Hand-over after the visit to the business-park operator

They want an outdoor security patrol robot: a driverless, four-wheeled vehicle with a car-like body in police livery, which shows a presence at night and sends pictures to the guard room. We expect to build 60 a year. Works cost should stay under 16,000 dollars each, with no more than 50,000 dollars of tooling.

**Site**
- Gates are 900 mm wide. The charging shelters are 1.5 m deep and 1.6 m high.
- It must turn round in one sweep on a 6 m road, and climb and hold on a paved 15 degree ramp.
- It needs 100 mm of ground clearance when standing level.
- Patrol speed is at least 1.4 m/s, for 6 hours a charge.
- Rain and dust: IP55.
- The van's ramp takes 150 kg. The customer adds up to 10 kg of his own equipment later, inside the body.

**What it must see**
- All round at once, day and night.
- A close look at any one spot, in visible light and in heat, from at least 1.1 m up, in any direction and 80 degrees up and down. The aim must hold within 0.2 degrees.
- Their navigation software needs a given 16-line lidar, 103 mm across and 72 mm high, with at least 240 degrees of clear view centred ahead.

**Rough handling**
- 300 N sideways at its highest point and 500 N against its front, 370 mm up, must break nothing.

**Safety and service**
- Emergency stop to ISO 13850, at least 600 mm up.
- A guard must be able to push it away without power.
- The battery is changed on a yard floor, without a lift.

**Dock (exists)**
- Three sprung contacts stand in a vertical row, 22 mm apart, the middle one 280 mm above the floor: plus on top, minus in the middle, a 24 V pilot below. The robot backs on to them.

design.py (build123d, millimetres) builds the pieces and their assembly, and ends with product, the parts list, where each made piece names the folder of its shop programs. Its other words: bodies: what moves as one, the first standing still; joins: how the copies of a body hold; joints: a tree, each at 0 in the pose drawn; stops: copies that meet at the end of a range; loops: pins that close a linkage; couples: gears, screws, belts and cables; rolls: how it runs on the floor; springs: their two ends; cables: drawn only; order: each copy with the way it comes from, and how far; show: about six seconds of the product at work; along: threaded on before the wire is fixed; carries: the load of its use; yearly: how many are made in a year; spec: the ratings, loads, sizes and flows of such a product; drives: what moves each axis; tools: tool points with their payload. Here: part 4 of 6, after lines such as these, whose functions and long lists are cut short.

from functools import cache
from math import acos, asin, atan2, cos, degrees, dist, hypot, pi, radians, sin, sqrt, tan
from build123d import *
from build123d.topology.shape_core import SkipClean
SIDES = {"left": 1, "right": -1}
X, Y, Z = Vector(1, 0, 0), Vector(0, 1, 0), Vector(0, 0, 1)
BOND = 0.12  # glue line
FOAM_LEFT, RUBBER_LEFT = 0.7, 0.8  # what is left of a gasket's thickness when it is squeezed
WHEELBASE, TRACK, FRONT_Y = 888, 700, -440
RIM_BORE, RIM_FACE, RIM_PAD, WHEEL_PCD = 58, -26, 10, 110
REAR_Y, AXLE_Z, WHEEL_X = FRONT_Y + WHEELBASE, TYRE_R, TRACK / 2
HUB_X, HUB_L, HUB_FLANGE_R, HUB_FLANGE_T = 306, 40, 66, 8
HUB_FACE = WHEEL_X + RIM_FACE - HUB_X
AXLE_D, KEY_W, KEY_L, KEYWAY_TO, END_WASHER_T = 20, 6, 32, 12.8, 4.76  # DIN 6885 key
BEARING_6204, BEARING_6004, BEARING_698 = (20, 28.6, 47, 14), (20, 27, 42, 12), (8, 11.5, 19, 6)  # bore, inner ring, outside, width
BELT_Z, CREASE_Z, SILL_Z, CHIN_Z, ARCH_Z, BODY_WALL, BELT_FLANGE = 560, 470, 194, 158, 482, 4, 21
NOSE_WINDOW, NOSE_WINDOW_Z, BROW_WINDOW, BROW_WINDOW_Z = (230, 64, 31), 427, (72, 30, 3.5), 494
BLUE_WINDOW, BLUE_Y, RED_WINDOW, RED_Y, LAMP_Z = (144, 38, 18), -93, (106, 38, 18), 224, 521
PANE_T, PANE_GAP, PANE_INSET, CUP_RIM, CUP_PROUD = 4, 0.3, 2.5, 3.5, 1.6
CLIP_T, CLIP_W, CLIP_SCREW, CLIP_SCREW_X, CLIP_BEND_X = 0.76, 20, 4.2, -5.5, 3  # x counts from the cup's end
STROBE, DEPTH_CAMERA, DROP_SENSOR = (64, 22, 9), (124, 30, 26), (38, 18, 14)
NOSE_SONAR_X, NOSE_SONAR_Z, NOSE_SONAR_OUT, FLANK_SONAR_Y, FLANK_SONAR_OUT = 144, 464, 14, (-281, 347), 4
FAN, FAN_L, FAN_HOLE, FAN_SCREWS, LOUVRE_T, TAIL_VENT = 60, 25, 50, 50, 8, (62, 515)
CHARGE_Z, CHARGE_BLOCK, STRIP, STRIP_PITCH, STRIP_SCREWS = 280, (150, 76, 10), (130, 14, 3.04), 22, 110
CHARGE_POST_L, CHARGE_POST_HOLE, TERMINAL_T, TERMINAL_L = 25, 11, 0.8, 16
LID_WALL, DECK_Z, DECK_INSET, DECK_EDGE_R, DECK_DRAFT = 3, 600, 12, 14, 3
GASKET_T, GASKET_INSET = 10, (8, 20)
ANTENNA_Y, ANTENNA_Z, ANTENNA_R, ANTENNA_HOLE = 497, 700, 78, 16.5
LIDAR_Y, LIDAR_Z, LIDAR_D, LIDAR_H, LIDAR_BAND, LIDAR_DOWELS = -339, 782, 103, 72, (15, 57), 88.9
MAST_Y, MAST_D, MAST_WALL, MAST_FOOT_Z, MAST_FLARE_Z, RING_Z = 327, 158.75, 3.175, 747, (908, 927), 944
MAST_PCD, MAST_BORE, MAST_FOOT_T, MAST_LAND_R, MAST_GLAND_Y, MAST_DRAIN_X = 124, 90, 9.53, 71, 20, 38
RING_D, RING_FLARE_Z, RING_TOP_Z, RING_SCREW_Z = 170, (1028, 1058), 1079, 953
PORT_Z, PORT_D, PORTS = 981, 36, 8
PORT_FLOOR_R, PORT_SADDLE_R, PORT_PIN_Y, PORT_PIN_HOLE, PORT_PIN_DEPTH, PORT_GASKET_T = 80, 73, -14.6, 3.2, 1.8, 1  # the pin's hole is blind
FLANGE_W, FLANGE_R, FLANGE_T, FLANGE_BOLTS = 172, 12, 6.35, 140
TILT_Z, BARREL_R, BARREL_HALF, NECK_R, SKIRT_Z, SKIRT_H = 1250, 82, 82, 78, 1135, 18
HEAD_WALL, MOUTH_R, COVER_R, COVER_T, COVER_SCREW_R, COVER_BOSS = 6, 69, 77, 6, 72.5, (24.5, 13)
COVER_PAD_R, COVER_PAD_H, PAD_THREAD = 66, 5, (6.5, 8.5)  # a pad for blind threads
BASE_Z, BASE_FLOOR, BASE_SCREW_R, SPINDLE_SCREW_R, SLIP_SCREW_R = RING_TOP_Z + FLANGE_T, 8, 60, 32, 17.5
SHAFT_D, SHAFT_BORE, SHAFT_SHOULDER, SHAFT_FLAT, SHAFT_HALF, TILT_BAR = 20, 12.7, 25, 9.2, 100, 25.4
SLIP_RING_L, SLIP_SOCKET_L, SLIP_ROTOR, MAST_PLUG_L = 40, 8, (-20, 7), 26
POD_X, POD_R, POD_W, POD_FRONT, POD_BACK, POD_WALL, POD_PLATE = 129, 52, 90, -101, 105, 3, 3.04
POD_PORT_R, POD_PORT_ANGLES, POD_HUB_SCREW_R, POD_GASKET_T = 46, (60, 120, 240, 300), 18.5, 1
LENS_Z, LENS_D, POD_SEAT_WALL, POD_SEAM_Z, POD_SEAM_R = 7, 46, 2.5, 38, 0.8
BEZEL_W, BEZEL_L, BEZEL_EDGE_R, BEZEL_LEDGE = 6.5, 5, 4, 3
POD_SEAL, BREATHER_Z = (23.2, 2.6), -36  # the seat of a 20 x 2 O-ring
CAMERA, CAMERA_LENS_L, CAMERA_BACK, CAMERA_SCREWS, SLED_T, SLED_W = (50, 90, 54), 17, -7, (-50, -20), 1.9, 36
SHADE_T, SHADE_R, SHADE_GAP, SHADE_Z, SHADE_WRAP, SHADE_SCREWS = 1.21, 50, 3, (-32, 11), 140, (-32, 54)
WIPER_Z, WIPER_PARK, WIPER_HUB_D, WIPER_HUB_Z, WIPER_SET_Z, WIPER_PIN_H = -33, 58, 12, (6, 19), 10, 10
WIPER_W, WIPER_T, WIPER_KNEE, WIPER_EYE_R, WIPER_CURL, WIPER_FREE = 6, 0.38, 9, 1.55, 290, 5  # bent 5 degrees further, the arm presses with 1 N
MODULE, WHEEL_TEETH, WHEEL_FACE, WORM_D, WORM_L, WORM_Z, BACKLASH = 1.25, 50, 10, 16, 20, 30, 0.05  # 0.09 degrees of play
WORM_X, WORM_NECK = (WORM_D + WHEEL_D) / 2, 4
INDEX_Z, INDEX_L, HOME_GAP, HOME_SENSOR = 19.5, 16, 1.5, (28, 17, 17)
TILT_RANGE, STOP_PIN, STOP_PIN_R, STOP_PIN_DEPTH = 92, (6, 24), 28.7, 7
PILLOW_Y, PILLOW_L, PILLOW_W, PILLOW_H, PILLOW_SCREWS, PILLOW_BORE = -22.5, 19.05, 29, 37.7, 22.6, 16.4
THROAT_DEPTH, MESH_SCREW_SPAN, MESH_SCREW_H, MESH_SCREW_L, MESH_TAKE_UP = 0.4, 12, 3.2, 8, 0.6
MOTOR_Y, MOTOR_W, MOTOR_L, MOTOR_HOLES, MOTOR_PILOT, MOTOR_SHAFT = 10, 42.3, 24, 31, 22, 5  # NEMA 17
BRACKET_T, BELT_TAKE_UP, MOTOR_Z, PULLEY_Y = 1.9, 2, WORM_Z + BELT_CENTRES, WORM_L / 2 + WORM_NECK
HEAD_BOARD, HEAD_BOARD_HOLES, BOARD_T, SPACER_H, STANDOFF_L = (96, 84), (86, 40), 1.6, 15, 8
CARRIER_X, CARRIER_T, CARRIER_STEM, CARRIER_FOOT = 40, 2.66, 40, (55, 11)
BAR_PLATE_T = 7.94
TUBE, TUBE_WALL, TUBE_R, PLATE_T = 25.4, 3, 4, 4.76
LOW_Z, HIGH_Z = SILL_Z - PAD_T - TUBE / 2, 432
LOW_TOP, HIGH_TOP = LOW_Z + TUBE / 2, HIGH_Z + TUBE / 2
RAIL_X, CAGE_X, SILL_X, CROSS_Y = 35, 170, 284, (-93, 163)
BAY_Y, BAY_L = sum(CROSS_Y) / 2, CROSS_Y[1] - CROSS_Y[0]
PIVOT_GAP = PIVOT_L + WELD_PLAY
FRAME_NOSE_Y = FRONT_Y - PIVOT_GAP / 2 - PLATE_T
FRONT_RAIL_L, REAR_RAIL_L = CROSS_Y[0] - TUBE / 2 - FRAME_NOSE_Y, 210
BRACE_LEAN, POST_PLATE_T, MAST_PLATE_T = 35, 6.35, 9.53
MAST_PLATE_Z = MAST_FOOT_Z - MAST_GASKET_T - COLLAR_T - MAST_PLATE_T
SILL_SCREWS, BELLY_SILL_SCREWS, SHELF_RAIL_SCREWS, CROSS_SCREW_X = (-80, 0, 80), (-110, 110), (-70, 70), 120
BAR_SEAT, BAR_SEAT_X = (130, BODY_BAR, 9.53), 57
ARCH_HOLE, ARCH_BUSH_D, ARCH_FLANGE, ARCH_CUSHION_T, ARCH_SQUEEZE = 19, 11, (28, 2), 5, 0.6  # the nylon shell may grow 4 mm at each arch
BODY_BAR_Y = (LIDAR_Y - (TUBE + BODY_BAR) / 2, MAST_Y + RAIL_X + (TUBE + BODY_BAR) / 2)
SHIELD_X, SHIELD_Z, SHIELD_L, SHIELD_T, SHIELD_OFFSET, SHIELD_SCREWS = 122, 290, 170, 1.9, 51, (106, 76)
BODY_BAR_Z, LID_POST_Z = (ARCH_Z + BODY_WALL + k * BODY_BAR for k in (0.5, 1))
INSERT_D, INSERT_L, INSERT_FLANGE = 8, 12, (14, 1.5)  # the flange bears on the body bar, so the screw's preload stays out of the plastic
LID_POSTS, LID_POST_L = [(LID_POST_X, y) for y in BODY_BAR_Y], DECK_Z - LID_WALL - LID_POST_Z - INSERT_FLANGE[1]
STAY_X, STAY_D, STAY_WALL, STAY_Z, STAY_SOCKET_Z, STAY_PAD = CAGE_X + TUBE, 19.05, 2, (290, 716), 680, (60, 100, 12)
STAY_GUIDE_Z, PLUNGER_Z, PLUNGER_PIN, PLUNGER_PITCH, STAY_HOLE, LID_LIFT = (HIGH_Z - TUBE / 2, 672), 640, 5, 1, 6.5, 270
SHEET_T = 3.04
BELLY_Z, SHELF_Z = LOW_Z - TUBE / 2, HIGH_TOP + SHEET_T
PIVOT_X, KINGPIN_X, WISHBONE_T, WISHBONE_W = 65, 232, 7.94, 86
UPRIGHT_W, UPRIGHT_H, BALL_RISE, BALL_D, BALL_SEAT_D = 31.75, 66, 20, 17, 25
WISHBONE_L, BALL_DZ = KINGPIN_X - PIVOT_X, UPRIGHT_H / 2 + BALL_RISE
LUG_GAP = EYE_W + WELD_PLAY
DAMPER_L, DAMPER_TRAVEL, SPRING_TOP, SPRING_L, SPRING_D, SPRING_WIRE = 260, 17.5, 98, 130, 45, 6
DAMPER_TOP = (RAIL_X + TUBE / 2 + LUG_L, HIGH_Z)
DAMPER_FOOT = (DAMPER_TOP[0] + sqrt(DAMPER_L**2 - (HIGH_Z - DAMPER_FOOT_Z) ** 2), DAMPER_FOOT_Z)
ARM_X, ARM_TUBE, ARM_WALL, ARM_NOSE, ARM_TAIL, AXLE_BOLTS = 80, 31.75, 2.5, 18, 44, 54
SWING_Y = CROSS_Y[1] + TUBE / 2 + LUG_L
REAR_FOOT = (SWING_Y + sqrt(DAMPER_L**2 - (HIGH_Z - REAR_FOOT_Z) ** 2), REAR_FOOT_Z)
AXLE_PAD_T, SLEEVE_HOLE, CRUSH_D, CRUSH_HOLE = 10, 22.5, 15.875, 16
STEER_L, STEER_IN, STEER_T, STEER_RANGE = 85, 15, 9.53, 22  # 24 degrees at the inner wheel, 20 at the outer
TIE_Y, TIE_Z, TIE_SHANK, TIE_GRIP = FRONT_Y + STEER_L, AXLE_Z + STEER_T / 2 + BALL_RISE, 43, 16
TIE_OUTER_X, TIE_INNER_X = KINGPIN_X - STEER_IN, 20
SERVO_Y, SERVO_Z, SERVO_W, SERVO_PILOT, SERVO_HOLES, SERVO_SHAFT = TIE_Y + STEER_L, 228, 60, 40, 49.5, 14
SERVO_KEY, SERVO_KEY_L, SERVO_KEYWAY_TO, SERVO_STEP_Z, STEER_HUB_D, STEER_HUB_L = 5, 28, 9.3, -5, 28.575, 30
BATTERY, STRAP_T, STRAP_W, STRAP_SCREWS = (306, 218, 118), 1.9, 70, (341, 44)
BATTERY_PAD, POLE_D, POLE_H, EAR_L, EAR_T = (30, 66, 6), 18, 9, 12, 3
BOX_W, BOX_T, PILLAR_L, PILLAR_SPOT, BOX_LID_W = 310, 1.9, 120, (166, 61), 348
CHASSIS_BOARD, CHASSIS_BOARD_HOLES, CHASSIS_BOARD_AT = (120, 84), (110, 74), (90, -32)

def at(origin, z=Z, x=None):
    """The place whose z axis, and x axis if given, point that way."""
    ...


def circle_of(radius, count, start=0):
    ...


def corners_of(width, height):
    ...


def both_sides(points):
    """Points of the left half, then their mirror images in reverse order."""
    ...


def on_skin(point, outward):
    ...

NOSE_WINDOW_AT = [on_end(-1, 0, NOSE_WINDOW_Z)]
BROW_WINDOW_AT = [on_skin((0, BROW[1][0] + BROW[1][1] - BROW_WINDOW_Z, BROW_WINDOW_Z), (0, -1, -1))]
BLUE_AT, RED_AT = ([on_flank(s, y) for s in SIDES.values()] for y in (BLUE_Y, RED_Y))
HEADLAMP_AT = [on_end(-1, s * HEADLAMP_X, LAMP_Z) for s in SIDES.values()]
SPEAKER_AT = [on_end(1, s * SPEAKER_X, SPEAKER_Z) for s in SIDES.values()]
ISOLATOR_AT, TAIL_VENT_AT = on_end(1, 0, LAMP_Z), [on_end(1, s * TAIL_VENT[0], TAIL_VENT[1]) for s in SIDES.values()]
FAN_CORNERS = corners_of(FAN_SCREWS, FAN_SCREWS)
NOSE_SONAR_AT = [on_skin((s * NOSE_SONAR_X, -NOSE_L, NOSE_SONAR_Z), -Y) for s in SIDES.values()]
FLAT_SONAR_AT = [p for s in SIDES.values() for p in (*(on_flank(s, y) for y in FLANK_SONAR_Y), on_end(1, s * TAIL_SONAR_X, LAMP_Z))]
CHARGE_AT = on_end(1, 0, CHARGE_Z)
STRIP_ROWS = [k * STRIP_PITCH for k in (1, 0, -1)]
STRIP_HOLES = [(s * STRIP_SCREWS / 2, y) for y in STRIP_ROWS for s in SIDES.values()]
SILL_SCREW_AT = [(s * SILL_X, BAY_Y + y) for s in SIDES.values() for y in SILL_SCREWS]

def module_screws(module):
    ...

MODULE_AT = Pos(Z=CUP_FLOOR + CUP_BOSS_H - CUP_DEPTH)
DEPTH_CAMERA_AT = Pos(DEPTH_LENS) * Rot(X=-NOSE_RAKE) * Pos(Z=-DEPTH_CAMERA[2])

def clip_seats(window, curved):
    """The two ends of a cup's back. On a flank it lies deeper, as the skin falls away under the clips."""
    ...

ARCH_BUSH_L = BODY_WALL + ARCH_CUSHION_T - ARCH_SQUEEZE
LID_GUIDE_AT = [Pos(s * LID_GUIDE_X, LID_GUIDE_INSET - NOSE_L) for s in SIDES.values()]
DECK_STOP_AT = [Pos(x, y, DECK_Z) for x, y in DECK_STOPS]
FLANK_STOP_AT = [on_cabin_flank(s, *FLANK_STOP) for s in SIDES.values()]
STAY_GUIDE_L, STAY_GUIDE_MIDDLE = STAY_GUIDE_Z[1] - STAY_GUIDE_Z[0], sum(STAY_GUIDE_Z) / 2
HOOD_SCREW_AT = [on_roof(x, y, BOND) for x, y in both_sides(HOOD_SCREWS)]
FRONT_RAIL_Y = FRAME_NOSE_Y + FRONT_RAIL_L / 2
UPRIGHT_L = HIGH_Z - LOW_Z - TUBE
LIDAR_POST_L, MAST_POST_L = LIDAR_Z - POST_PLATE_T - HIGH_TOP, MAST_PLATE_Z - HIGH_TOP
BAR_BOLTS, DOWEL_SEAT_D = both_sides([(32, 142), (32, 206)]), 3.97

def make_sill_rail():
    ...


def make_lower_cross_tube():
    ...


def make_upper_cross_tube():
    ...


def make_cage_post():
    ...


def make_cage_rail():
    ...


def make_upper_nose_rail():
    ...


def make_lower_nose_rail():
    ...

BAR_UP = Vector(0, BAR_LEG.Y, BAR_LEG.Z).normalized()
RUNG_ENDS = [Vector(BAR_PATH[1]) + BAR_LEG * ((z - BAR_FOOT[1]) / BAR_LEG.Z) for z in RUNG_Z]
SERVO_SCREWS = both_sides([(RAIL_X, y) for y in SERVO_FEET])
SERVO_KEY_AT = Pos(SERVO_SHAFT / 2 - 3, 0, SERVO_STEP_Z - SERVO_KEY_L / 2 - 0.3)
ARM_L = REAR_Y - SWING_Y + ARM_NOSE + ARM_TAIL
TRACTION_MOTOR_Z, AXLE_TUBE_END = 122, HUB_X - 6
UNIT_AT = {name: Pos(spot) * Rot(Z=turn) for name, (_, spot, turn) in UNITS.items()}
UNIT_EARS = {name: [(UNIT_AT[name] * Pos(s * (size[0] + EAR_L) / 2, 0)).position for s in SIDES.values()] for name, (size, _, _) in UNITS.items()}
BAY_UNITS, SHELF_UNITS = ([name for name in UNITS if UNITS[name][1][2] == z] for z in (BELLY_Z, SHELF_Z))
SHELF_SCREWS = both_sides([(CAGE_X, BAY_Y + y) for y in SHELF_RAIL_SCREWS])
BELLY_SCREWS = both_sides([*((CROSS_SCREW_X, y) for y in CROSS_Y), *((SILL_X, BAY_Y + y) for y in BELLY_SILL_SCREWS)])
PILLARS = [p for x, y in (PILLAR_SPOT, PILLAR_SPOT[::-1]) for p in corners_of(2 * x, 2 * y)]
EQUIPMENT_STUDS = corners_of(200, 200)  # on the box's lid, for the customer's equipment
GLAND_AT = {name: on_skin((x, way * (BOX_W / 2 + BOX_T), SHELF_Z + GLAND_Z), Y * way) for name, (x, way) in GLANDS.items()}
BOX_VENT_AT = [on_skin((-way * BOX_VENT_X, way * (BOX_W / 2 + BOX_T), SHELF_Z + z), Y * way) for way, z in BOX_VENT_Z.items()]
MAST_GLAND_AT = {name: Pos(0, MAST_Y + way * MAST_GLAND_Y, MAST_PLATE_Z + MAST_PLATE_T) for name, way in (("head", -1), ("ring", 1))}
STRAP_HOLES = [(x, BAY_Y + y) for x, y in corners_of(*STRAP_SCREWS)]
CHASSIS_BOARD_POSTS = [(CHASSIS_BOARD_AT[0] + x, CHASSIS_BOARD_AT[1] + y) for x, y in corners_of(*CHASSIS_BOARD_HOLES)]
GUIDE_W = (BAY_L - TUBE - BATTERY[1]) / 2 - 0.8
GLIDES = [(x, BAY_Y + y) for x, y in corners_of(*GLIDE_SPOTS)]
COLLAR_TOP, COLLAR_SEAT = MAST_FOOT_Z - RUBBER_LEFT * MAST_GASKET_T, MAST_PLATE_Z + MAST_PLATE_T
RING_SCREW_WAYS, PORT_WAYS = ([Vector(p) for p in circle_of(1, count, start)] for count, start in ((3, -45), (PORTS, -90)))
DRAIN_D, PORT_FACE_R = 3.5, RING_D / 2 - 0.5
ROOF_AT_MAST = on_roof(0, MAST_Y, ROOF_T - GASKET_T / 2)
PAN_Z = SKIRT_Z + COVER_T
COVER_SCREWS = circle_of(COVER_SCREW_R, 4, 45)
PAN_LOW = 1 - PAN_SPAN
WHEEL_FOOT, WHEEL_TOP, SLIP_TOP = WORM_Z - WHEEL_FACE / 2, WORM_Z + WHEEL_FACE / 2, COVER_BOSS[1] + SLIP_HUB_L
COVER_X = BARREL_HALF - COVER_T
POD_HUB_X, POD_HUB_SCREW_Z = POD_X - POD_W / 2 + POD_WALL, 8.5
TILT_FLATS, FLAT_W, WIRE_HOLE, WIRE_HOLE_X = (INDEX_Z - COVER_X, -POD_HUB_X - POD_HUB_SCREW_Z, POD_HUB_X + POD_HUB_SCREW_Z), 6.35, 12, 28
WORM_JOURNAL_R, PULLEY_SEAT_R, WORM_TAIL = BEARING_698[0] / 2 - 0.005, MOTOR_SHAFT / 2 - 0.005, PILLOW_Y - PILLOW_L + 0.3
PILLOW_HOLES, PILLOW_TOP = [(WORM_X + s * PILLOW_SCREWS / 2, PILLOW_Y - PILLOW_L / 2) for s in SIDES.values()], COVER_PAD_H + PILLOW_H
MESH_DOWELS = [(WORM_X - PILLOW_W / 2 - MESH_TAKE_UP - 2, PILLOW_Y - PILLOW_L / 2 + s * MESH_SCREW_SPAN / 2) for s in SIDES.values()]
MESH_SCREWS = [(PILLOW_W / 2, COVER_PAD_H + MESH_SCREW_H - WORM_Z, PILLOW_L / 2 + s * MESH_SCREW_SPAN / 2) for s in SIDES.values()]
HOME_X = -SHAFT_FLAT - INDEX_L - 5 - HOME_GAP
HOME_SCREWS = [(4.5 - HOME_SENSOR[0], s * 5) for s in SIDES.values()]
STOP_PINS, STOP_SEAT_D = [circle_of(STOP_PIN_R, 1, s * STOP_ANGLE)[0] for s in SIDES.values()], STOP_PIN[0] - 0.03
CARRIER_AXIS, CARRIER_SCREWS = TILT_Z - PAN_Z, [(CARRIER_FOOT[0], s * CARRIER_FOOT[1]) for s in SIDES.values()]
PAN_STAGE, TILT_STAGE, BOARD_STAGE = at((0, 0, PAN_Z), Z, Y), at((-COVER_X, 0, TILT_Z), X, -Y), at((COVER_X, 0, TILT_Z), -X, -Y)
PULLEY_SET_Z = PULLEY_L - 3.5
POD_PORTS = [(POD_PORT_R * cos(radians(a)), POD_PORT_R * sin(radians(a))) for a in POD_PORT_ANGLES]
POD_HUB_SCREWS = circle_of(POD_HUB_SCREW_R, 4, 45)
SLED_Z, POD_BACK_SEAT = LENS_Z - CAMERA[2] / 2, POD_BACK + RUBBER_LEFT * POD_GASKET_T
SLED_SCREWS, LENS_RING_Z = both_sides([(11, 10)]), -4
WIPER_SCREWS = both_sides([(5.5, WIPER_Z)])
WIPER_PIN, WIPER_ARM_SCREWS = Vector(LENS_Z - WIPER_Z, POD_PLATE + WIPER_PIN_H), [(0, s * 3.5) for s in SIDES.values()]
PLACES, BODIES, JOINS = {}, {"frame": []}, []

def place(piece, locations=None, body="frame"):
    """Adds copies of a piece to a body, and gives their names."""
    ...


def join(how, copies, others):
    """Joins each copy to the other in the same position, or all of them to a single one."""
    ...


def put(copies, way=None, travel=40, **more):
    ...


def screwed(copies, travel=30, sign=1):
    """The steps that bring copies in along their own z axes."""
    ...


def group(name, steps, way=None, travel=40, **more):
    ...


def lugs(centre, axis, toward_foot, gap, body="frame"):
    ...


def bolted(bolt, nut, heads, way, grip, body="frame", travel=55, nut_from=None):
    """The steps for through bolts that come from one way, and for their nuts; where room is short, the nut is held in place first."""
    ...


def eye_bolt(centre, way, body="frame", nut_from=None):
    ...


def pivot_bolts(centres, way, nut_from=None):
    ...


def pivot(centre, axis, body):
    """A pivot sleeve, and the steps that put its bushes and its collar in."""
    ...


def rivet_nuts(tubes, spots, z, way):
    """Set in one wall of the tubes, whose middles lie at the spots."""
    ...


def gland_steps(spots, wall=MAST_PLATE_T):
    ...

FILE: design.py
def frame_steps():
    lower = place("Lower cross tube", [Pos(0, y, LOW_Z) for y in CROSS_Y])
    sills = place("Sill rail", [at((s * SILL_X, BAY_Y, LOW_Z), Z, Y) for s in SIDES.values()])
    posts = place("Cage post", [at((s * CAGE_X, y, (LOW_Z + HIGH_Z) / 2), X, Z) for y in CROSS_Y for s in SIDES.values()])
    upper = place("Upper cross tube", [Pos(0, y, HIGH_Z) for y in CROSS_Y])
    rails = place("Cage rail", [at((s * CAGE_X, BAY_Y, HIGH_Z), Z, Y) for s in SIDES.values()])
    nose_low, nose_high = (place(piece, [at((s * RAIL_X, FRONT_RAIL_Y, z), Z, Y) for s in SIDES.values()]) for piece, z in (("Lower nose rail", LOW_Z), ("Upper nose rail", HIGH_Z)))
    tail = place("Tail rail", [at((s * RAIL_X, CROSS_Y[1] + (TUBE + REAR_RAIL_L) / 2, HIGH_Z), Z, Y) for s in SIDES.values()])
    brace_y = CROSS_Y[1] + UPRIGHT_L / 2 * tan(radians(BRACE_LEAN))
    braces = place("Tail brace", [Pos(s * RAIL_X, brace_y, (LOW_Z + HIGH_Z) / 2) * Rot(X=-BRACE_LEAN) * at((0, 0, 0), -Y, Z) for s in SIDES.values()])
    bulkheads = place("Bulkhead", [at((0, FRONT_Y + s * PIVOT_GAP / 2, 0), Y * s, X * -s) for s in SIDES.values()])
    lidar_posts = place("Lidar post", [at((s * RAIL_X, LIDAR_Y, HIGH_TOP + LIDAR_POST_L / 2), X, Z) for s in SIDES.values()])
    mast_posts = place("Mast post", [at((x, MAST_Y + y, HIGH_TOP + MAST_POST_L / 2), X, Z) for x, y in corners_of(2 * RAIL_X, 2 * RAIL_X)])
    guides = place("Stay guide", [at((s * STAY_X, 0, STAY_GUIDE_MIDDLE), X * s, Z) for s in SIDES.values()])
    lidar_plate = place("Lidar plate", Pos(0, LIDAR_Y, LIDAR_Z - POST_PLATE_T))
    mast_plate = place("Mast plate", Pos(0, MAST_Y, MAST_PLATE_Z))
    seats = place("Bar seat", [Pos(0, y, ARCH_Z + BODY_WALL) for y in BODY_BAR_Y])
    nose_lugs = [lugs((s * DAMPER_TOP[0], FRONT_Y, HIGH_Z), Y, X * -s, LUG_GAP) for s in SIDES.values()]
    damper_lugs, swing_lugs = ([n for s in SIDES.values() for n in lugs((s * ARM_X, SWING_Y, z), X, -Y, gap)] for z, gap in ((HIGH_Z, LUG_GAP), (LOW_Z, PIVOT_GAP)))
    # MIG fillet welds
    for copies, others in ((sills, lower[:1]), (sills, lower[1:]), (posts, lower), (posts, upper), (rails, upper[:1]), (rails, upper[1:]), (nose_low, lower[:1]), (nose_high, upper[:1]),
                           (tail, upper[1:]), (braces, tail), (braces, lower[1:]), (nose_low + nose_high, bulkheads[:1]), (nose_low + nose_high, bulkheads[1:]),
                           (lidar_posts, nose_high), (lidar_posts, lidar_plate), (mast_posts, tail), (mast_posts, mast_plate), (lidar_posts + mast_posts[::2], seats),
                           (guides, rails), (sum(nose_lugs, []), nose_high), (damper_lugs, upper[1:]), (swing_lugs, lower[1:])):
        join("weld", copies, others)
    nuts = []
    for tubes, spots, way in ((sills, SILL_SCREW_AT, Z), (sills, both_sides([(SILL_X, BAY_Y + y) for y in BELLY_SILL_SCREWS]), -Z), (nose_low, [(x, SERVO_Y + y) for x, y in SERVO_SCREWS], Z),
                              (lower, [(s * CROSS_SCREW_X, y) for y in CROSS_Y for s in SIDES.values()], -Z)):
        nuts += rivet_nuts(tubes, spots, LOW_Z, way)
    nuts += rivet_nuts(rails, SHELF_SCREWS, HIGH_Z, Z)
    return [*group("frame", [put(sills[:1]), put(lower, -X), put(sills[1:], -X), put(swing_lugs, Y), put(posts, Z), put(upper, Z), put(rails, Z), put(damper_lugs, Y), put(braces, Z), put(tail, Z),
                             put(nose_low + nose_high, -Y), put(bulkheads[:1], -Y, 130), put(nose_lugs[0], X), put(nose_lugs[1], -X), put(bulkheads[1:], -Y),
                             put(lidar_posts + mast_posts + guides, Z), put(seats[:1], -Y), put(seats[1:], Y), put(lidar_plate + mast_plate, Z)]), *screwed(nuts, 18), *gland_steps(MAST_GLAND_AT),
            *screwed(place("Mast drain", [at((x, MAST_Y + y, MAST_PLATE_Z), -Z) for x, y in circle_of(MAST_DRAIN_X, 2)]), 10)]


def damper(name, top, foot, outward):
    """A coil-over between two eyes, with its reservoir outward: the steps that build it, and its axis."""
    up = (Vector(top) - Vector(foot)).normalized()
    spot = at(top, up, outward - up * outward.dot(up))
    DAMPERS[name] = (spot, place("Damper spring", spot * Pos(Z=-SPRING_TOP - SPRING_L), name))
    unit = place("Damper body", spot, name) + place("Damper reservoir", spot * Pos(42, 0, -58), name) + place("Damper rod", spot, f"{name} rod")
    return [put(unit), put(DAMPERS[name][1], -up, 180), put(place("Spring seat", spot * Pos(Z=-SPRING_TOP - SPRING_L - 4), f"{name} rod"), -spot.x_axis.direction)], up


DAMPERS = {}


def front_corner_steps(side, s):
    out, kingpin, knuckle = X * s, Vector(s * KINGPIN_X, FRONT_Y, AXLE_Z), f"{side} knuckle"
    top, foot = ((s * x, FRONT_Y, z) for x, z in (DAMPER_TOP, DAMPER_FOOT))
    upright = place("Upright", at(kingpin, Z, out), knuckle)
    stub = place("Stub axle", at(kingpin, out, Z), knuckle)
    arm = place("Knuckle arm", at(kingpin, Z * s, out), knuckle)
    join("weld", stub + arm, upright)
    steps, pivots = group(knuckle, [put(upright), put(stub, out), put(arm, Y)]), []
    for level, way in (("lower", -Z), ("upper", Z)):
        body, ball = f"{side} {level} wishbone", kingpin + way * BALL_DZ
        pivots.append(ball - out * WISHBONE_L)
        plate = place(f"{level.title()} wishbone", at(pivots[-1], Z, out), body)
        sleeve, bushing = pivot(pivots[-1], Y, body)
        ears = lugs(foot, Y, -Z, LUG_GAP, body) if level == "lower" else []
        socket, stud = place("Ball socket", at(ball, way, out), body), place("Ball stud", at(ball, way, out), knuckle)
        join("weld", sleeve + ears, plate)
        join("press", socket, plate)
        steps += group(body, [put(plate), put(sleeve, -out), *([put(ears, Z)] if ears else []), *bushing, put(socket + stud, way, 50)], way, 20)
    built, up = damper(f"{side} front damper", top, foot, out)
    steps += [*group(f"{side} front damper", built, up, 140), *eye_bolt(foot, -Y, f"{side} lower wishbone")]
    return [*group(f"{side} front corner", steps, out, 80), *pivot_bolts(pivots, -Y), *eye_bolt(top, -Y)]


def steering_steps():
    face = at((0, SERVO_Y, SERVO_Z), Z, X)
    plate = place("Servo plate", face * Pos(Z=-POST_PLATE_T))
    servo = place("Steering servo", face) + place("Servo shaft", face, "steering arm")
    screws = place("Screw M5x14", [face * at((x, y, -POST_PLATE_T), -Z) for x, y in corners_of(SERVO_HOLES, SERVO_HOLES)])
    key, hub_at = place("Servo key", face * SERVO_KEY_AT, "steering arm"), face * Pos(Z=SERVO_STEP_Z - STEER_HUB_L)
    arm, hub = place("Steering arm", Pos(0, SERVO_Y, AXLE_Z), "steering arm"), place("Steering hub", hub_at, "steering arm")
    join("weld", hub, arm)
    under = hub_at * Rot(X=180)
    washer, screw = place("Wide washer M5", under, "steering arm"), place("Screw M5x14", under * Pos(Z=2), "steering arm")
    steps = [put(place("Servo spacer", [Pos(x, SERVO_Y + y, LOW_TOP) for x, y in SERVO_SCREWS]), Z),
             *group("steering servo", [put(plate), put(servo, Z), *screwed(screws), put(key, X, 10), *group("steering arm", [put(arm), put(hub, Z)], -Z, 32), put(washer, -Z, 10), *screwed(screw)],
                    path=[[0, 0, 14], [200, 0, 0]]),
             put(place("Screw M6x60", [face * Pos(p) for p in SERVO_SCREWS]), Z, 62)]
    for side, s in SIDES.items():
        body, out = f"{side} tie rod", X * s
        ends = [at((s * TIE_INNER_X, TIE_Y, TIE_Z), Z, out), at((s * TIE_OUTER_X, TIE_Y, TIE_Z), Z, -out)]
        rod = place("Tie rod", ends[0] * at((TIE_SHANK - TIE_GRIP, 0, 0), X), body)
        nuts = [place(piece, end * at((TIE_SHANK, 0, 0), X), body)[0] for piece, end in zip(("Thin nut M10", "Left-hand nut M10"), ends)]
        heads = place("Rod end", ends[0], body) + place("Left-hand rod end", ends[1], body)
        studs = place("Rod end stud", ends[0], "steering arm") + place("Left-hand rod end stud", ends[1], f"{side} knuckle")
        steps += group(body, [put(rod), *screwed(nuts, 25, -1), put([heads[0], studs[0]], -out, 25), put([heads[1], studs[1]], out, 25)], path=[[0, 0, 17], [0, 15, 0], [s * 250, 0, 0]])
        below = at((0, 0, -BALL_RISE - STEER_T), -Z)
        steps += screwed(place("Thin nut M10", ends[0] * below, "steering arm") + place("Thin nut M10", ends[1] * below, f"{side} knuckle"), 7)
    return steps


def rear_axle_steps():
    axle = Vector(0, REAR_Y, AXLE_Z)
    unit = place("Transaxle", Pos(axle), "swing arm") + place("Brake lever", Pos(axle + Z * TRACTION_MOTOR_Z), "brake release")
    for side, s in SIDES.items():
        unit += place("Half shaft", at(axle, X * s, Z), f"{side} rear wheel")
    built, after = [put(unit)], []
    for side, s in SIDES.items():
        centre, top, foot = ((s * ARM_X, y, z) for y, z in ((SWING_Y, LOW_Z), (SWING_Y, HIGH_Z), REAR_FOOT))
        tube = place("Trailing arm", at((s * ARM_X, SWING_Y - ARM_NOSE + ARM_L / 2, LOW_Z), Z, Y), "swing arm")
        sleeve, bushing = pivot(centre, X, "swing arm")
        ears = lugs(foot, X, -Z, LUG_GAP, "swing arm")
        heads = [(s * ARM_X, REAR_Y + k * AXLE_BOLTS / 2, LOW_Z - ARM_TUBE / 2) for k in SIDES.values()]
        liners = place("Crush sleeve", [Pos(p) for p in heads], "swing arm")
        join("weld", sleeve + ears + liners, tube)  # the crush sleeves are dressed flush
        built += group(f"{side} trailing arm", [put(tube), put(sleeve, X, 70), put(ears + liners, Z), *bushing], -Z)
        built += bolted("Screw M10x55", "Lock nut M10", heads, -Z, ARM_TUBE + AXLE_PAD_T, "swing arm", 60)
        strut, _ = damper(f"{side} rear damper", top, foot, Y)
        after += [*pivot_bolts([centre], X * s, -Z), *group(f"{side} rear damper", strut, path=[[0, 34, 26], [s * 150, 0, 0]]), *eye_bolt(top, X * s, nut_from=Z), *eye_bolt(foot, X * s, "swing arm")]
    return [*group("swing arm", built, Y, 60), *after]


def wheel_steps(side, s, end):
    body, out = f"{side} {end} wheel", X * s
    shaft = f"{side} knuckle" if end == "front" else body
    root = at((s * HUB_X, FRONT_Y if end == "front" else REAR_Y, AXLE_Z), out, Z)
    hub = place(f"{end.title()} hub", root, body)
    studs = place("Wheel stud", [root * at((x, y, HUB_FACE - HUB_FLANGE_T), -Z) for x, y in circle_of(WHEEL_PCD / 2, 4)], body)
    join("press", studs, hub)
    built, steps = [put(hub), put(studs, -out)], []
    if end == "front":
        seats = [root, root * Pos(Z=HUB_L - BEARING_6204[3])]
        outer, inner = place("Bearing 6204 outer", seats, body), place("Bearing 6204 inner", seats, shaft)
        join("press", outer, hub)
        built += [put([outer[0], inner[0]], -out), put(place("Hub spacer", root * Pos(Z=BEARING_6204[3]), shaft), out), put([outer[1], inner[1]], out)]
    else:
        steps.append(put(place("Hub key", root * Pos(AXLE_D / 2 - 3.5, 0, HUB_L / 2), body), Z, 15))
    washer, screw = place("End washer", root * Pos(Z=HUB_L), shaft), place("Screw M8x20", root * Pos(Z=HUB_L + END_WASHER_T), shaft)
    middle = root * Pos(Z=WHEEL_X - HUB_X)
    nuts = place("Wheel nut", [middle * Pos(x, y, RIM_FACE + RIM_PAD) for x, y in circle_of(WHEEL_PCD / 2, 4)], body)
    return [*steps, *group(f"{side} {end} hub", built, out, 50), put(washer, out), put(screw, out), put(place("Rim", middle, body) + place("Tyre", middle, body), out, 150), put(nuts, out, 90)]


def bull_bar_steps():
    plate, hoop = place("Bar plate", at((0, FRAME_NOSE_Y, 0), -Y, X)), place("Bull bar")
    rungs = [place(piece, at((0, end.Y, end.Z), BAR_UP, X))[0] for piece, end in zip(("Lower rung", "Upper rung"), RUNG_ENDS)]
    join("weld", rungs + plate, hoop)
    way_in = [list(BAR_UP * 36), list(BAR_UP.cross(X) * -40)]
    return [*group("bull bar", [put(hoop), put(rungs, path=way_in), put(plate, Y)], -Y),
            *bolted("Bolt M8x25", "Lock nut M8", [(x, FRAME_NOSE_Y - BAR_PLATE_T, z) for x, z in BAR_BOLTS], -Y, BAR_PLATE_T + PLATE_T, travel=28)]


def stud_step(piece, spots, top, sheet):
    studs = place(piece, [Pos(x, y, top - SHEET_T) for x, y, *_ in spots])
    join("press", studs, sheet)  # self-clinching: the sheet flows round a flush head
    return put(studs, -Z, 15)


def unit_steps(names, top, sheet):
    ears = [p for name in names for p in UNIT_EARS[name]]
    return [stud_step("Stud M4x12", ears, top, sheet), put([place(name.removeprefix("Second ").capitalize(), UNIT_AT[name])[0] for name in names], Z, 130), put(place("Lock nut M4", [Pos(p + Z * EAR_T) for p in ears]), Z, 15)]


def chassis_board_steps():
    floor, posts = Pos(*CHASSIS_BOARD_AT, SHELF_Z), corners_of(*CHASSIS_BOARD_HOLES)
    pillars, board = place("Board pillar", [floor * Pos(p) for p in posts]), place("Chassis board", floor * Pos(Z=SPACER_H))
    return [*screwed(pillars), *screwed(board), *screwed(place("Screw M3x6", [floor * Pos(x, y, SPACER_H + BOARD_T) for x, y in posts]))]


def vent_steps(spots, wall):
    """A filter louvre outside a wall and a fan inside it, on the same four screws."""
    fans, louvres = place("Fan", [spot * at((0, 0, -wall), -Z, X) for spot in spots]), place("Filter louvre", spots)
    screws = place("Screw M4x45", [spot * Pos(x, y, LOUVRE_T) for spot in spots for x, y in FAN_CORNERS])
    nuts = place("Lock nut M4", [spot * at((x, y, -wall - FAN_L), -Z) for spot in spots for x, y in FAN_CORNERS])
    return [*screwed(louvres), *screwed(screws, 48), *screwed(fans, 38), *screwed(nuts, 12)]


def panel_nut_steps(spots, wall, travel=40):
    return screwed(place("Panel nut", [spot * at((0, 0, -wall), -Z, Y) for spot in spots]), travel)


def power_floor_steps():
    """Battery, fuses and drivers go in from below on the belly plate, which cools them."""
    belly, strap = place("Belly plate", Pos(Z=BELLY_Z - SHEET_T)), place("Battery strap", Pos(0, BAY_Y, BELLY_Z))
    guides = place("Battery guide", [Pos(0, BAY_Y + s * (BATTERY[1] / 2 + GUIDE_W / 2 + 0.3), BELLY_Z) for s in SIDES.values()])
    pads = place("Battery pad", [Pos(s * (BATTERY[0] / 2 - 22), BAY_Y, BELLY_Z + BATTERY[2] + FOAM_LEFT * BATTERY_PAD[2]) for s in SIDES.values()])
    join("glue", guides, belly)
    join("glue", pads, strap)
    studs = place("Stud M5x12", [at((x, y, BELLY_Z), -Z) for x, y in GLIDES])
    join("press", studs, belly)
    floor = [put(belly), put(studs, Z, 15), *screwed(place("Glide", [at((x, y, BELLY_Z - SHEET_T), -Z) for x, y in GLIDES])),
             stud_step("Stud M5x12", STRAP_HOLES, BELLY_Z, belly), *unit_steps(BAY_UNITS, BELLY_Z, belly), put(guides, Z), put(place("Battery", Pos(0, BAY_Y, BELLY_Z)), Z, 80),
             *group("battery strap", [put(strap), put(pads, -Z)], Z, 170), *screwed(place("Lock nut M5", [Pos(x, y, BELLY_Z + STRAP_T) for x, y in STRAP_HOLES]))]
    return [*group("power floor", floor, -Z, 180), *screwed(place("Button screw M6x20", [at((x, y, BELLY_Z - SHEET_T), -Z) for x, y in BELLY_SCREWS]))]


def box_steps():
    shelf = place("Shelf", Pos(Z=HIGH_TOP))
    front, rear = (place(piece, at((0, 0, SHELF_Z), Y * way, X * -way)) for piece, way in (("Front box wall", -1), ("Rear box wall", 1)))
    lid, gasket = place("Box lid", Pos(Z=SHELF_Z + PILLAR_L)), place("Box gasket", Pos(Z=SHELF_Z + PILLAR_L - GASKET_T))
    join("weld", front + rear, shelf)  # TIG, tight all round
    join("weld", front, rear)
    join("glue", gasket, lid)
    box = [put(shelf), put(front, Z), put(rear, Z), stud_step("Stud M5x12", PILLARS, SHELF_Z, shelf), stud_step("Stud M3x8", CHASSIS_BOARD_POSTS, SHELF_Z, shelf), *gland_steps(GLAND_AT, BOX_T),
           *vent_steps(BOX_VENT_AT[:1], BOX_T), *unit_steps(SHELF_UNITS, SHELF_Z, shelf), *chassis_board_steps(), *vent_steps(BOX_VENT_AT[1:], BOX_T), *screwed(place("Box pillar", [Pos(x, y, SHELF_Z) for x, y in PILLARS]))]
    return [*group("electronics box", box, Z, 130), *screwed(place("Button screw M6x20", [Pos(x, y, SHELF_Z) for x, y in SHELF_SCREWS])),
            *group("box lid", [put(lid), stud_step("Stud M5x12", EQUIPMENT_STUDS, SHELF_Z + PILLAR_L + SHEET_T, lid), put(gasket, -Z)], Z), *screwed(place("Screw M5x10", [Pos(x, y, SHELF_Z + PILLAR_L + SHEET_T) for x, y in PILLARS]))]


def from_inside(spot, travel):
    """The way of a fitting that comes down through the open top."""
    out = spot.z_axis.direction
    return [list(-out * travel), [-100 * out.X, -100 * out.Y, 0], [0, 0, 200]]


STRIP_AT = [CHARGE_AT * Pos(0, y, CHARGE_BLOCK[2] - 2) for y in STRIP_ROWS]
TERMINAL_AT = [spot * at((0, 0, -CHARGE_POST_L), -Z, X) for spot in STRIP_AT]


def charge_steps():
    out, steps = CHARGE_AT.z_axis.direction, screwed(place("Charge block", CHARGE_AT))
    for spot in STRIP_AT:
        strip = place("Charge strip", spot)
        steps += group(f"post on {strip[0]}", [put(strip), put(place("Sunk screw M4x12", spot * Pos(Z=STRIP[2])), out), put(place("Charge post", spot * Pos(Z=-CHARGE_POST_L)), -out)], out)
    return [*steps, *screwed(place("Sunk screw M4x25", [spot * Pos(s * STRIP_SCREWS / 2, 0, STRIP[2]) for spot in STRIP_AT for s in SIDES.values()])),
            *screwed(place("Lock nut M4", [CHARGE_AT * at((x, y, -BODY_WALL), -Z) for x, y in STRIP_HOLES])),
            *screwed(place("Ring terminal", TERMINAL_AT)), *screwed(place("Screw M4x8", [spot * Pos(Z=TERMINAL_T) for spot in TERMINAL_AT]))]


def window_steps(pieces, spots, window, module, seat=MODULE_AT, curved=False):
    steps = []
    for spot in spots:
        out, aim, ends = spot.z_axis.direction, (spot * seat).z_axis.direction, [spot * end for end in clip_seats(window, curved)]
        cup, pane, unit = (place(piece, spot * where) for piece, where in zip(pieces, (Location(), Pos(Z=CUP_PROUD - PANE_T), seat)))
        screws = place("Tapping screw 2.9x9.5", [spot * seat * Pos(x, y, 2) for x, y in module_screws(module)])
        join("glue", pane, cup)  # the pane lies on sealing tape, and lifts off for a new lamp
        steps += group(f"window on {cup[0]}", [put(cup), put(unit, out, 50), put(screws, aim), put(pane, out)], out, 50)
        steps.append(put(place("Cup clip", ends), -out, 30))
        steps += screwed(place("Tapping screw 4.2x9.5", [end * at((CLIP_SCREW_X, 0, -CLIP_T), -Z) for end in ends]), 12)
    return steps


def lower_body_steps():
    shell = place("Lower body")
    steps = [put(shell)]
    steps += window_steps(("Nose cup", "Nose pane", "Depth camera"), NOSE_WINDOW_AT, NOSE_WINDOW, DEPTH_CAMERA, DEPTH_CAMERA_AT)
    steps += window_steps(("Brow cup", "Brow pane", "Drop sensor"), BROW_WINDOW_AT, BROW_WINDOW, DROP_SENSOR)
    steps += window_steps(("Blue lamp cup", "Blue lens", "Blue strobe"), BLUE_AT, BLUE_WINDOW, STROBE, curved=True)
    steps += window_steps(("Red lamp cup", "Red lens", "Red strobe"), RED_AT, RED_WINDOW, STROBE, curved=True)
    for piece, spots, out in (("Nose sonar pod", NOSE_SONAR_AT, NOSE_SONAR_OUT), ("Flat sonar pod", FLAT_SONAR_AT, FLANK_SONAR_OUT)):
        pods, sonars = place(piece, spots), place("Sonar", [spot * Pos(Z=out + 0.5) for spot in spots])
        join("glue", pods, shell)
        join("glue", sonars, pods)
        steps += [*screwed(pods), *(put([sonar], path=from_inside(spot, 28)) for sonar, spot in zip(sonars, spots))]
    necked = place("Headlamp", HEADLAMP_AT) + place("Speaker", SPEAKER_AT) + place("Isolator", ISOLATOR_AT)
    steps += [*screwed(necked, 45), *panel_nut_steps([*HEADLAMP_AT, *SPEAKER_AT, ISOLATOR_AT], BODY_WALL), *vent_steps(TAIL_VENT_AT, BODY_WALL), *charge_steps()]
    pads = place("Sill pad", [at((s * SILL_X, BAY_Y, LOW_TOP), Z, X * s) for s in SIDES.values()])
    join("glue", pads, ["Sill rail-1", "Sill rail-2"])
    bars = place("Body bar", [Pos(0, y, BODY_BAR_Z) for y in BODY_BAR_Y])
    shields = place("Splash shield", [at((0, BODY_BAR_Y[0] + SHIELD_OFFSET, ARCH_Z + BODY_WALL), Z, X * s) for s in SIDES.values()])
    shield_screws = place("Screw M5x10", [at(p, -Z) for p in both_sides([(x, BODY_BAR_Y[0], ARCH_Z + BODY_WALL - SHIELD_T) for x in SHIELD_SCREWS])])
    sill_screws = [put(place("Washer screw M6x30", Pos(x, y, SILL_Z + BODY_WALL)), path=[[0, 0, 200], [-x / 5, 0, 0], [0, 0, 220]]) for x, y in SILL_SCREW_AT]
    return [put(pads, Z), *group("lower body", steps, Z, 720), *sill_screws,
            *group("front body bar", [put(bars[:1]), put(shields, -Z), *screwed(shield_screws)], path=[[0, 0, 220], [0, -50, 0], [0, 0, 300]]), put(bars[1:], Z, 100),
            put(place("Washer screw M6x30", [Pos(s * BAR_SEAT_X, y, LID_POST_Z) for y in BODY_BAR_Y for s in SIDES.values()]), Z, 100)]

def lid_steps():
    lidar = Pos(0, LIDAR_Y, LIDAR_Z)
    dowels = place("Dowel", [lidar * Pos(x, y, -6) for x, y in circle_of(LIDAR_DOWELS / 2, 2, 90)])
    gasket, guides = place("Lid gasket", Pos(Z=BELT_Z)), place("Lid guide", [Pos(Z=BELT_Z + BOND / 2) * spot for spot in LID_GUIDE_AT])
    deck, edge, canopy, screen, roof, hood = (place(piece) for piece in ("Deck", "Deck edge", "Canopy", "Windscreen", "Roof panel", "Lidar hood"))
    feet = [at((x, y, LID_POST_Z + INSERT_FLANGE[1]), Z, (x, 0, 0)) for x, y in both_sides(LID_POSTS)]
    posts, inserts = place("Lid post", feet), place("Insert M6", [foot * Rot(X=180) for foot in feet])
    sockets = [place(f"{side.title()} stay socket")[0] for side in SIDES]
    stays = place("Lid stay", [at((s * STAY_X, 0, 0), Z, X * -s) for s in SIDES.values()])
    join("press", inserts, posts)  # melted in by their knurls
    join("press", dowels, ["Lidar plate-1"])
    for copies, base in ((gasket + guides, ["Lower body-1"]), (edge + canopy + posts, deck), (screen + roof + sockets, canopy), (stays, sockets)):
        join("glue", copies, base)
    lid = [put(canopy), put(screen, -Y, 120), *group("roof", [put(roof), put(hood, Z), *screwed(place("Tapping screw 4.2x16", [p * Rot(X=180) for p in HOOD_SCREW_AT]))], Z),
           put(place("Antenna", Pos(0, ANTENNA_Y, ANTENNA_Z)), Z), put(place("Antenna nut", at((0, ANTENNA_Y, ANTENNA_Z - LID_WALL), -Z)), -Z),
           *screwed(place("Stop button", FLANK_STOP_AT), 45), *panel_nut_steps(FLANK_STOP_AT, LID_WALL + 0.06), put(deck, -Z), put(edge, Z, 260), put(posts, -Z), put(inserts, -Z),
           *screwed(place("Stop button", DECK_STOP_AT), 45), *panel_nut_steps(DECK_STOP_AT, LID_WALL), put(sockets, -Z), put(stays, -Z)]
    mounts = [Pos(x, y, ARCH_Z + BODY_WALL - ARCH_BUSH_L) for x, y in both_sides(LID_POSTS)]
    bushes, cushions, screws = place("Arch bush", mounts), place("Arch cushion", mounts), place("Button screw M6x40", [spot * at((0, 0, -ARCH_FLANGE[1]), -Z) for spot in mounts])
    join("glue", cushions, bushes)
    plungers = place("Index plunger", [at((s * (STAY_X + TUBE / 2), 0, PLUNGER_Z), X * s) for s in SIDES.values()])
    from_below = [step for bush, cushion in zip(bushes, cushions) for step in group(f"mount on {bush}", [put([bush]), put([cushion], Z)], -Z, 15)]
    return [put(dowels, Z), put(place("Lidar", lidar) + place("Lidar window", lidar * Pos(Z=LIDAR_BAND[0])), Z), *screwed(place("Lidar screw", lidar * at((0, 0, -POST_PLATE_T), -Z))),
            put(guides, Z), put(gasket, Z), *screwed(plungers, 10), *group("lid", lid, Z, 400), *from_below, put(screws, -Z, 43)]


MAST = Pos(Y=MAST_Y)
RING_AT, MAST_PLUG_AT = MAST * Rot(Z=-45), MAST * Pos(Z=BASE_Z - SLIP_RING_L - 1)


def mast_steps():
    tube, foot, crown = place("Mast tube", MAST * Pos(Z=MAST_FOOT_Z)), place("Mast foot", MAST * Pos(Z=MAST_FOOT_Z)), place("Mast crown", RING_AT)
    join("weld", foot + crown, tube)  # TIG, dressed flush
    ring, ports = place("Camera ring", RING_AT), [MAST * on_skin(Z * PORT_Z + way * PORT_FACE_R, way) for way in PORT_WAYS]
    lamps, cameras, lenses = place("Infrared lamp", ports[::2]), place("Ring camera", ports[1::2]), place("Ring camera lens", [p * Pos(Z=-2) for p in ports[1::2]])
    gaskets, saddles = (place(piece, [p * Pos(Z=radius - PORT_FACE_R) for p in ports]) for piece, radius in (("Port gasket", PORT_FLOOR_R), ("Port saddle", PORT_SADDLE_R)))
    washers, screws = (place(piece, [MAST * Pos(x, y, MAST_FOOT_Z + MAST_FOOT_T + rise) for x, y in circle_of(MAST_PCD / 2, 6)]) for piece, rise in (("Washer M8", 0), ("Screw M8x30", 1.6)))
    join("glue", lenses, cameras)  # as sold
    collar, seal = place("Mast collar", MAST), place("Mast seal", at(ROOF_AT_MAST.position, ROOF_AT_MAST.z_axis.direction, X))
    join("glue", seal, collar)
    return [*group("mast collar", [put(collar), put(seal, Z, 60)], Z, 60), put(place("Mast gasket", MAST * Pos(Z=COLLAR_TOP)), Z), *group("mast", [put(tube), put(foot, -Z), put(crown, Z)], Z),
            put(washers, Z), put(screws, Z),
            *group("camera ring", [put(ring), *screwed(gaskets, 10), *screwed(lamps + cameras + lenses, 35), *screwed(saddles, 25, -1), *panel_nut_steps(ports, PORT_FACE_R - PORT_SADDLE_R, 21)], Z),
            *screwed(place("Sunk screw M4x12", [RING_AT * at(Z * RING_SCREW_Z + way * RING_D / 2, way) for way in RING_SCREW_WAYS]))]


def bearing_step(spot, housing, outer_body, inner_body, way):
    outer, inner = place("Bearing 6004 outer", spot, outer_body), place("Bearing 6004 inner", spot, inner_body)
    join("press", outer, housing)
    return put(outer + inner, way)


def wheel_on(name, stage, body, *nut):
    """The wheel is clamped in its slip hub on the bench; the hub slides on to the shaft, and its index screw is tightened last."""
    up = stage.z_axis.direction
    built = [put(place("Slip hub", stage, body)), put(place("Worm wheel", stage, body), up), put(place("Slip nut", stage * Pos(Z=WHEEL_TOP), body), up)]
    return [*group(f"{name} wheel", built, up if name == "pan" else -up, 80), *nut, *screwed(place("Screw M5x16", stage * at((-SHAFT_FLAT - INDEX_L, 0, INDEX_Z), -X), body), 20)]


def worm_drive(name, stage, cover):
    """The worm in its pillow block slides into mesh, up to two dowels; the stepper stands over it and drives it by a toothed belt."""
    body, rotor, worm_at = f"{name} worm", f"{name} rotor", stage * at((WORM_X, 0, WORM_Z), Y, -X)
    face, tail = stage * at((WORM_X, MOTOR_Y, MOTOR_Z), Y, X), worm_at * Pos(Z=PILLOW_Y - PILLOW_L)
    along, seats = worm_at.z_axis.direction, [tail, tail * Pos(Z=PILLOW_L - BEARING_698[3])]
    pillow, outer, inner = place("Worm pillow", tail, "head"), place("Bearing 698 outer", seats, "head"), place("Bearing 698 inner", seats, body)
    join("press", outer, pillow)
    built = [put(pillow), put([outer[0], inner[0]], -along), put(place("Worm spacer", tail * Pos(Z=BEARING_698[3]), body), along), put([outer[1], inner[1]], along), put(place("Worm", worm_at, body), along),
             put(place("Wide washer M4", tail * Rot(X=180), body), -along), *screwed(place("Screw M4x8", tail * Rot(X=180) * Pos(Z=1), body)),
             *screwed(place("Set screw M3x8", [tail * at((x + MESH_TAKE_UP - MESH_SCREW_L, y, z), -X) for x, y, z in MESH_SCREWS], "head"), PILLOW_W + 2)]
    motor = [put(place("Motor bracket", stage * at((WORM_X, 0, 0), Z, Y), "head")), put(place("Stepper", face, "head") + place("Stepper shaft", face, rotor), -along),
             *screwed(place("Screw M3x6", [face * Pos(x, y, BRACKET_T) for x, y in corners_of(MOTOR_HOLES, MOTOR_HOLES)], "head"))]
    for steps, shaft, z, tip in ((built, body, WORM_Z, PULLEY_SEAT_R), (motor, rotor, MOTOR_Z, 2)):
        spot = stage * at((WORM_X, PULLEY_Y, z), Y, X)
        steps += [put(place("Pulley", spot, shaft), along), *screwed(place("Set screw M3x4", spot * at((tip + 4, 0, PULLEY_SET_Z), X), shaft), 10)]
    sensor = stage * Pos(HOME_X, 0, COVER_PAD_H)
    dowels = place("Dowel", [stage * Pos(p) for p in MESH_DOWELS], "head")
    join("press", dowels, cover)
    return [*screwed(dowels, 10), *group(f"{name} drive", built, stage.x_axis.direction, 50), *group(f"{name} motor", motor, stage.x_axis.direction, 50),
            *screwed(place("Screw M4x45", [stage * Pos(x, y, PILLOW_TOP + BRACKET_T) for x, y in PILLOW_HOLES], "head"), 48),
            put(place("Belt", stage * at((WORM_X, PULLEY_Y + 2, (WORM_Z + MOTOR_Z) / 2), Y, X), "head"), in_place="wound"),
            put(place("Home sensor", sensor, "head"), -stage.x_axis.direction), *screwed(place("Screw M3x8", [sensor * Pos(x, y, 3) for x, y in HOME_SCREWS], "head"))]


def cover_screws(stage):
    return screwed(place("Sunk screw M3x12", [stage * at((x, y, -COVER_T), -Z) for x, y in COVER_SCREWS], "head"), 16)


def side_cover_steps(stage):
    cover, seal, inward = place("Side cover", stage, "head"), place("Shaft seal", stage * Pos(Z=-5), "head"), stage.z_axis.direction
    join("press", seal, cover)
    return [put(cover), put(seal, inward), bearing_step(stage * Pos(Z=1), cover, "head", "pods", inward)]


WIPER_AT = MAST * at((-POD_X, POD_FRONT + POD_PLATE, TILT_Z + WIPER_Z), -Y, X)
BLADE_AT = WIPER_AT * Rot(Z=WIPER_PARK) * Pos(0, WIPER_PIN.X, WIPER_PIN.Y)


def wiper_steps(front):
    parked = WIPER_AT * Rot(Z=WIPER_PARK)
    holder, blade, pin = (place(piece, spot, "wiper blade") for piece, spot in (("Blade holder", BLADE_AT), ("Wiper blade", BLADE_AT), ("Blade pin", BLADE_AT * at((-5, 0, 0), X))))
    join("glue", blade + pin, holder)
    arm = [put(holder), put(blade, parked.y_axis.direction, 55), put(place("Wiper arm", parked, "wiper"), -Y), *screwed(pin, 15)]
    return [put(place("Wiper seal", WIPER_AT * Pos(Z=0.55), "pods"), Y), put(place("Wiper motor", WIPER_AT, "pods") + place("Wiper shaft", parked, "wiper"), Y),
            *screwed(place("Screw M2x6", [front * Pos(x, y, POD_PLATE) for x, y in WIPER_SCREWS], "pods")), put(place("Wiper hub", parked, "wiper"), -Y),
            *screwed(place("Set screw M3x4", parked * at((5, 0, WIPER_SET_Z), X), "wiper"), 10), *group("wiper", arm, -Y),
            *screwed(place("Screw M2x4", [parked * Pos(x, y, WIPER_HUB_Z[1] + WIPER_T) for x, y in WIPER_ARM_SCREWS], "wiper"))]


def pod_steps(side, s):
    out, middle = X * s, MAST * Pos(s * POD_X, 0, TILT_Z)
    front, back = middle * at((0, POD_FRONT + POD_PLATE, 0), -Y, X), middle * at((0, POD_BACK_SEAT, 0), Y, -X)
    hub_at = MAST * at((s * POD_HUB_X, 0, TILT_Z), out, -Y)  # its set screw is reached from the back
    tube = place("Pod tube", middle * at((0, 0, 0), Z * s, out), "pods")
    face, glass = (place(piece, spot, "pods") for piece, spot in zip(("Thermal face", "Germanium window") if s > 0 else ("Zoom face", "Glass window"), (front, front * Pos(Y=LENS_Z))))
    bezel = place("Pod bezel", front * Pos(Z=POD_PLATE - BEZEL_L), "pods")
    join("glue", tube + face, bezel)  # bedded in elastic sealant
    join("glue", glass, face)
    shade_spots = [middle * at((s * POD_W / 2, y, 0), out) for y in SHADE_SCREWS]
    hub = [put(place("Pod hub", hub_at, "pods")), put(place("Pod seal", hub_at * Pos(Z=POD_SEAL[1] / 2), "pods"), -out)]
    shell = [put(tube), *group(f"{side} pod hub", hub, path=[list(out * 20), [0, 140, 0]]), *screwed(place("Sunk screw M3x8", [hub_at * at((x, y, -POD_WALL), -Z) for x, y in POD_HUB_SCREWS], "pods"))]
    sled, nuts = place("Camera sled", middle * at((0, 0, 0), Z, Y), "pods"), place("Clinch nut M3", [back * at((x, y, -SLED_T), -Z) for x, y in SLED_SCREWS], "pods")
    join("press", nuts, sled)
    camera = [put(sled), put(nuts, -Y), put(place("Thermal camera" if s > 0 else "Zoom camera", middle, "pods"), Z),
              *screwed(place("Screw M3x6", [middle * at((0, y, SLED_Z - SLED_T), -Z) for y in CAMERA_SCREWS], "pods")), put(place("Pod back", back, "pods"), Y),
              put(place("Breather", back * Pos(0, BREATHER_Z, POD_PLATE), "pods"), Y),
              *screwed(place("Button screw M3x8", [back * Pos(x, y, POD_PLATE) for x, y in SLED_SCREWS], "pods")), put(place("Pod gasket", back * Pos(Z=-POD_GASKET_T), "pods"), -Y, 210)]
    window = [put(bezel), put(place("Lens ring", front * Pos(0, LENS_Z, POD_PLATE - BEZEL_L + LENS_RING_Z), "pods"), Y, 10), put(face, -Y), put(glass, -Y), *(wiper_steps(front) if s < 0 else [])]
    return [*group(f"{side} pod", shell, out), *screwed(place("Set screw M5x6", hub_at * at((-SHAFT_FLAT - 6, 0, POD_HUB_SCREW_Z), -X), "pods"), 12),
            *group(f"{side} camera", camera, Y, 220), *screwed(place("Button screw M3x8", [back * Pos(x, y, POD_PLATE) for x, y in POD_PORTS], "pods")), *group(f"{side} window", window, -Y, 50),
            put(place("Shade spacer", shade_spots, "pods"), out), put(place(f"{side.title()} sunshade", middle, "pods"), path=[list(out * 3), [0, 0, 100]]),
            put(place("Button screw M3x8", [spot * Pos(Z=SHADE_GAP + SHADE_T) for spot in shade_spots], "pods"), out)]


def head_steps():
    """The pods' leads are drawn through the tilt shaft on the bench. Every lead is plugged in through the left mouth, whose cover goes on just before the pods."""
    pan, tilt, hatch = MAST * PAN_STAGE, MAST * TILT_STAGE, MAST * BOARD_STAGE
    hub, seal = place("Pan hub", pan, "head"), place("Spindle seal", pan * Pos(Z=PAN_LOW - 5.5), "head")
    join("press", seal, hub)
    stand, back = MAST * Pos(Z=PAN_Z), MAST * at((CARRIER_X, 0, TILT_Z), X, Y)
    carrier, standoffs = place("Board carrier", stand, "head"), place("Standoff M3x8", [back * Pos(p) for p in corners_of(*HEAD_BOARD_HOLES)], "head")
    join("press", standoffs, carrier)
    pan_stage = [put(hub), bearing_step(pan * Pos(Z=1), hub, "head", "frame", Z), put(place("Pan spacer", pan * Pos(Z=PAN_LOW + BEARING_6004[3])), -Z, 45),
                 bearing_step(pan * Pos(Z=PAN_LOW), hub, "head", "frame", -Z), put(seal, -Z),
                 put(place("Pan spindle", pan), -Z, 100), *wheel_on("pan", pan, "frame", put(place("Pan nut", pan * Pos(Z=SLIP_TOP)), Z, 15)), *worm_drive("pan", pan, hub),
                 *group("board carrier", [put(carrier), put(standoffs, -X)], Z), *screwed(place("Screw M4x8", [stand * Pos(x, y, COVER_PAD_H + CARRIER_T) for x, y in CARRIER_SCREWS], "head"))]
    shaft, bush = place("Tilt shaft", tilt * Pos(Z=COVER_X), "pods"), place("Cable bush", MAST * Pos(WIRE_HOLE_X, 0, TILT_Z + TILT_BAR / 2), "pods")
    pins = place("Stop pin", [tilt * Pos(x, y, COVER_PAD_H - STOP_PIN_DEPTH) for x, y in STOP_PINS], "head")
    join("press", bush, shaft)
    join("press", pins, ["Side cover-1"])
    tilt_stage = [*side_cover_steps(tilt), put(pins, X), *group("tilt shaft", [put(shaft), put(bush, Z), *wheel_on("tilt", tilt, "pods")], X, 50), *worm_drive("tilt", tilt, ["Side cover-1"])]
    floor = MAST * Pos(Z=BASE_Z)
    steps = [put(place("Head housing", MAST, "head")), *group("pan stage", pan_stage, -Z, 150), *cover_screws(pan),
             put(place("Pan base", MAST), -Z, 60), *screwed(place("Screw M5x14", [floor * at(p, -Z) for p in circle_of(SPINDLE_SCREW_R, 4, 45)])),
             put(place("Slip ring", floor) + place("Slip ring rotor", floor * Pos(Z=SLIP_ROTOR[0]), "head"), -Z), *screwed(place("Screw M3x8", [floor * at((x, y, -2.5), -Z) for x, y in circle_of(SLIP_SCREW_R, 3)])),
             put(place("Head flange", MAST * Pos(Z=RING_TOP_Z)), -Z), *screwed(place("Screw M6x14", [floor * at((x, y, -FLANGE_T), -Z) for x, y in circle_of(BASE_SCREW_R, 4)])),
             *group("tilt stage", tilt_stage, -X, 200), *cover_screws(tilt), put(place("Head board", back * Pos(Z=STANDOFF_L), "head"), X, 60),
             *screwed(place("Screw M3x6", [back * Pos(x, y, STANDOFF_L + BOARD_T) for x, y in corners_of(*HEAD_BOARD_HOLES)], "head")),
             *group("left cover", side_cover_steps(hatch), X, 60), *cover_screws(hatch), *(step for side, s in SIDES.items() for step in pod_steps(side, s)),
             put(place("Mast plug", MAST_PLUG_AT), -Z, 10)]
    washers, bolts = (place(piece, [floor * Pos(x, y, rise) for x, y in corners_of(FLANGE_BOLTS, FLANGE_BOLTS)]) for piece, rise in (("Washer M8", 0), ("Bolt M8x20", 1.6)))
    return [*group("pan-tilt head", steps, Z, 70), *(put(copies[k::2], path=[[0, 0, 22], [0, way * 60, 0]]) for copies in (washers, bolts) for k, way in enumerate((1, -1)))]


ORDER = [
    *frame_steps(),
    *bull_bar_steps(),
    *(step for side, s in SIDES.items() for step in front_corner_steps(side, s)),
    *steering_steps(),
    *rear_axle_steps(),
    *power_floor_steps(),
    *lower_body_steps(),
    *box_steps(),
    *lid_steps(),
    *(step for side, s in SIDES.items() for end in ("front", "rear") for step in wheel_steps(side, s, end)),
    *mast_steps(),
    *head_steps(),
]


def copies(piece, shape):
    return [location * shape for location in PLACES[piece]]


if __name__ == "__main__":
    assembly = Compound(children=[
        *copies("Lower cross tube", make_lower_cross_tube()),  # Lower cross tube
        *copies("Sill rail", make_sill_rail()),  # Sill rail
        *copies("Cage post", make_cage_post()),  # Cage post
        *copies("Upper cross tube", make_upper_cross_tube()),  # Upper cross tube
        *copies("Cage rail", make_cage_rail()),  # Cage rail
        *copies("Lower nose rail", make_lower_nose_rail()),  # Lower nose rail
        *copies("Upper nose rail", make_upper_nose_rail()),  # Upper nose rail
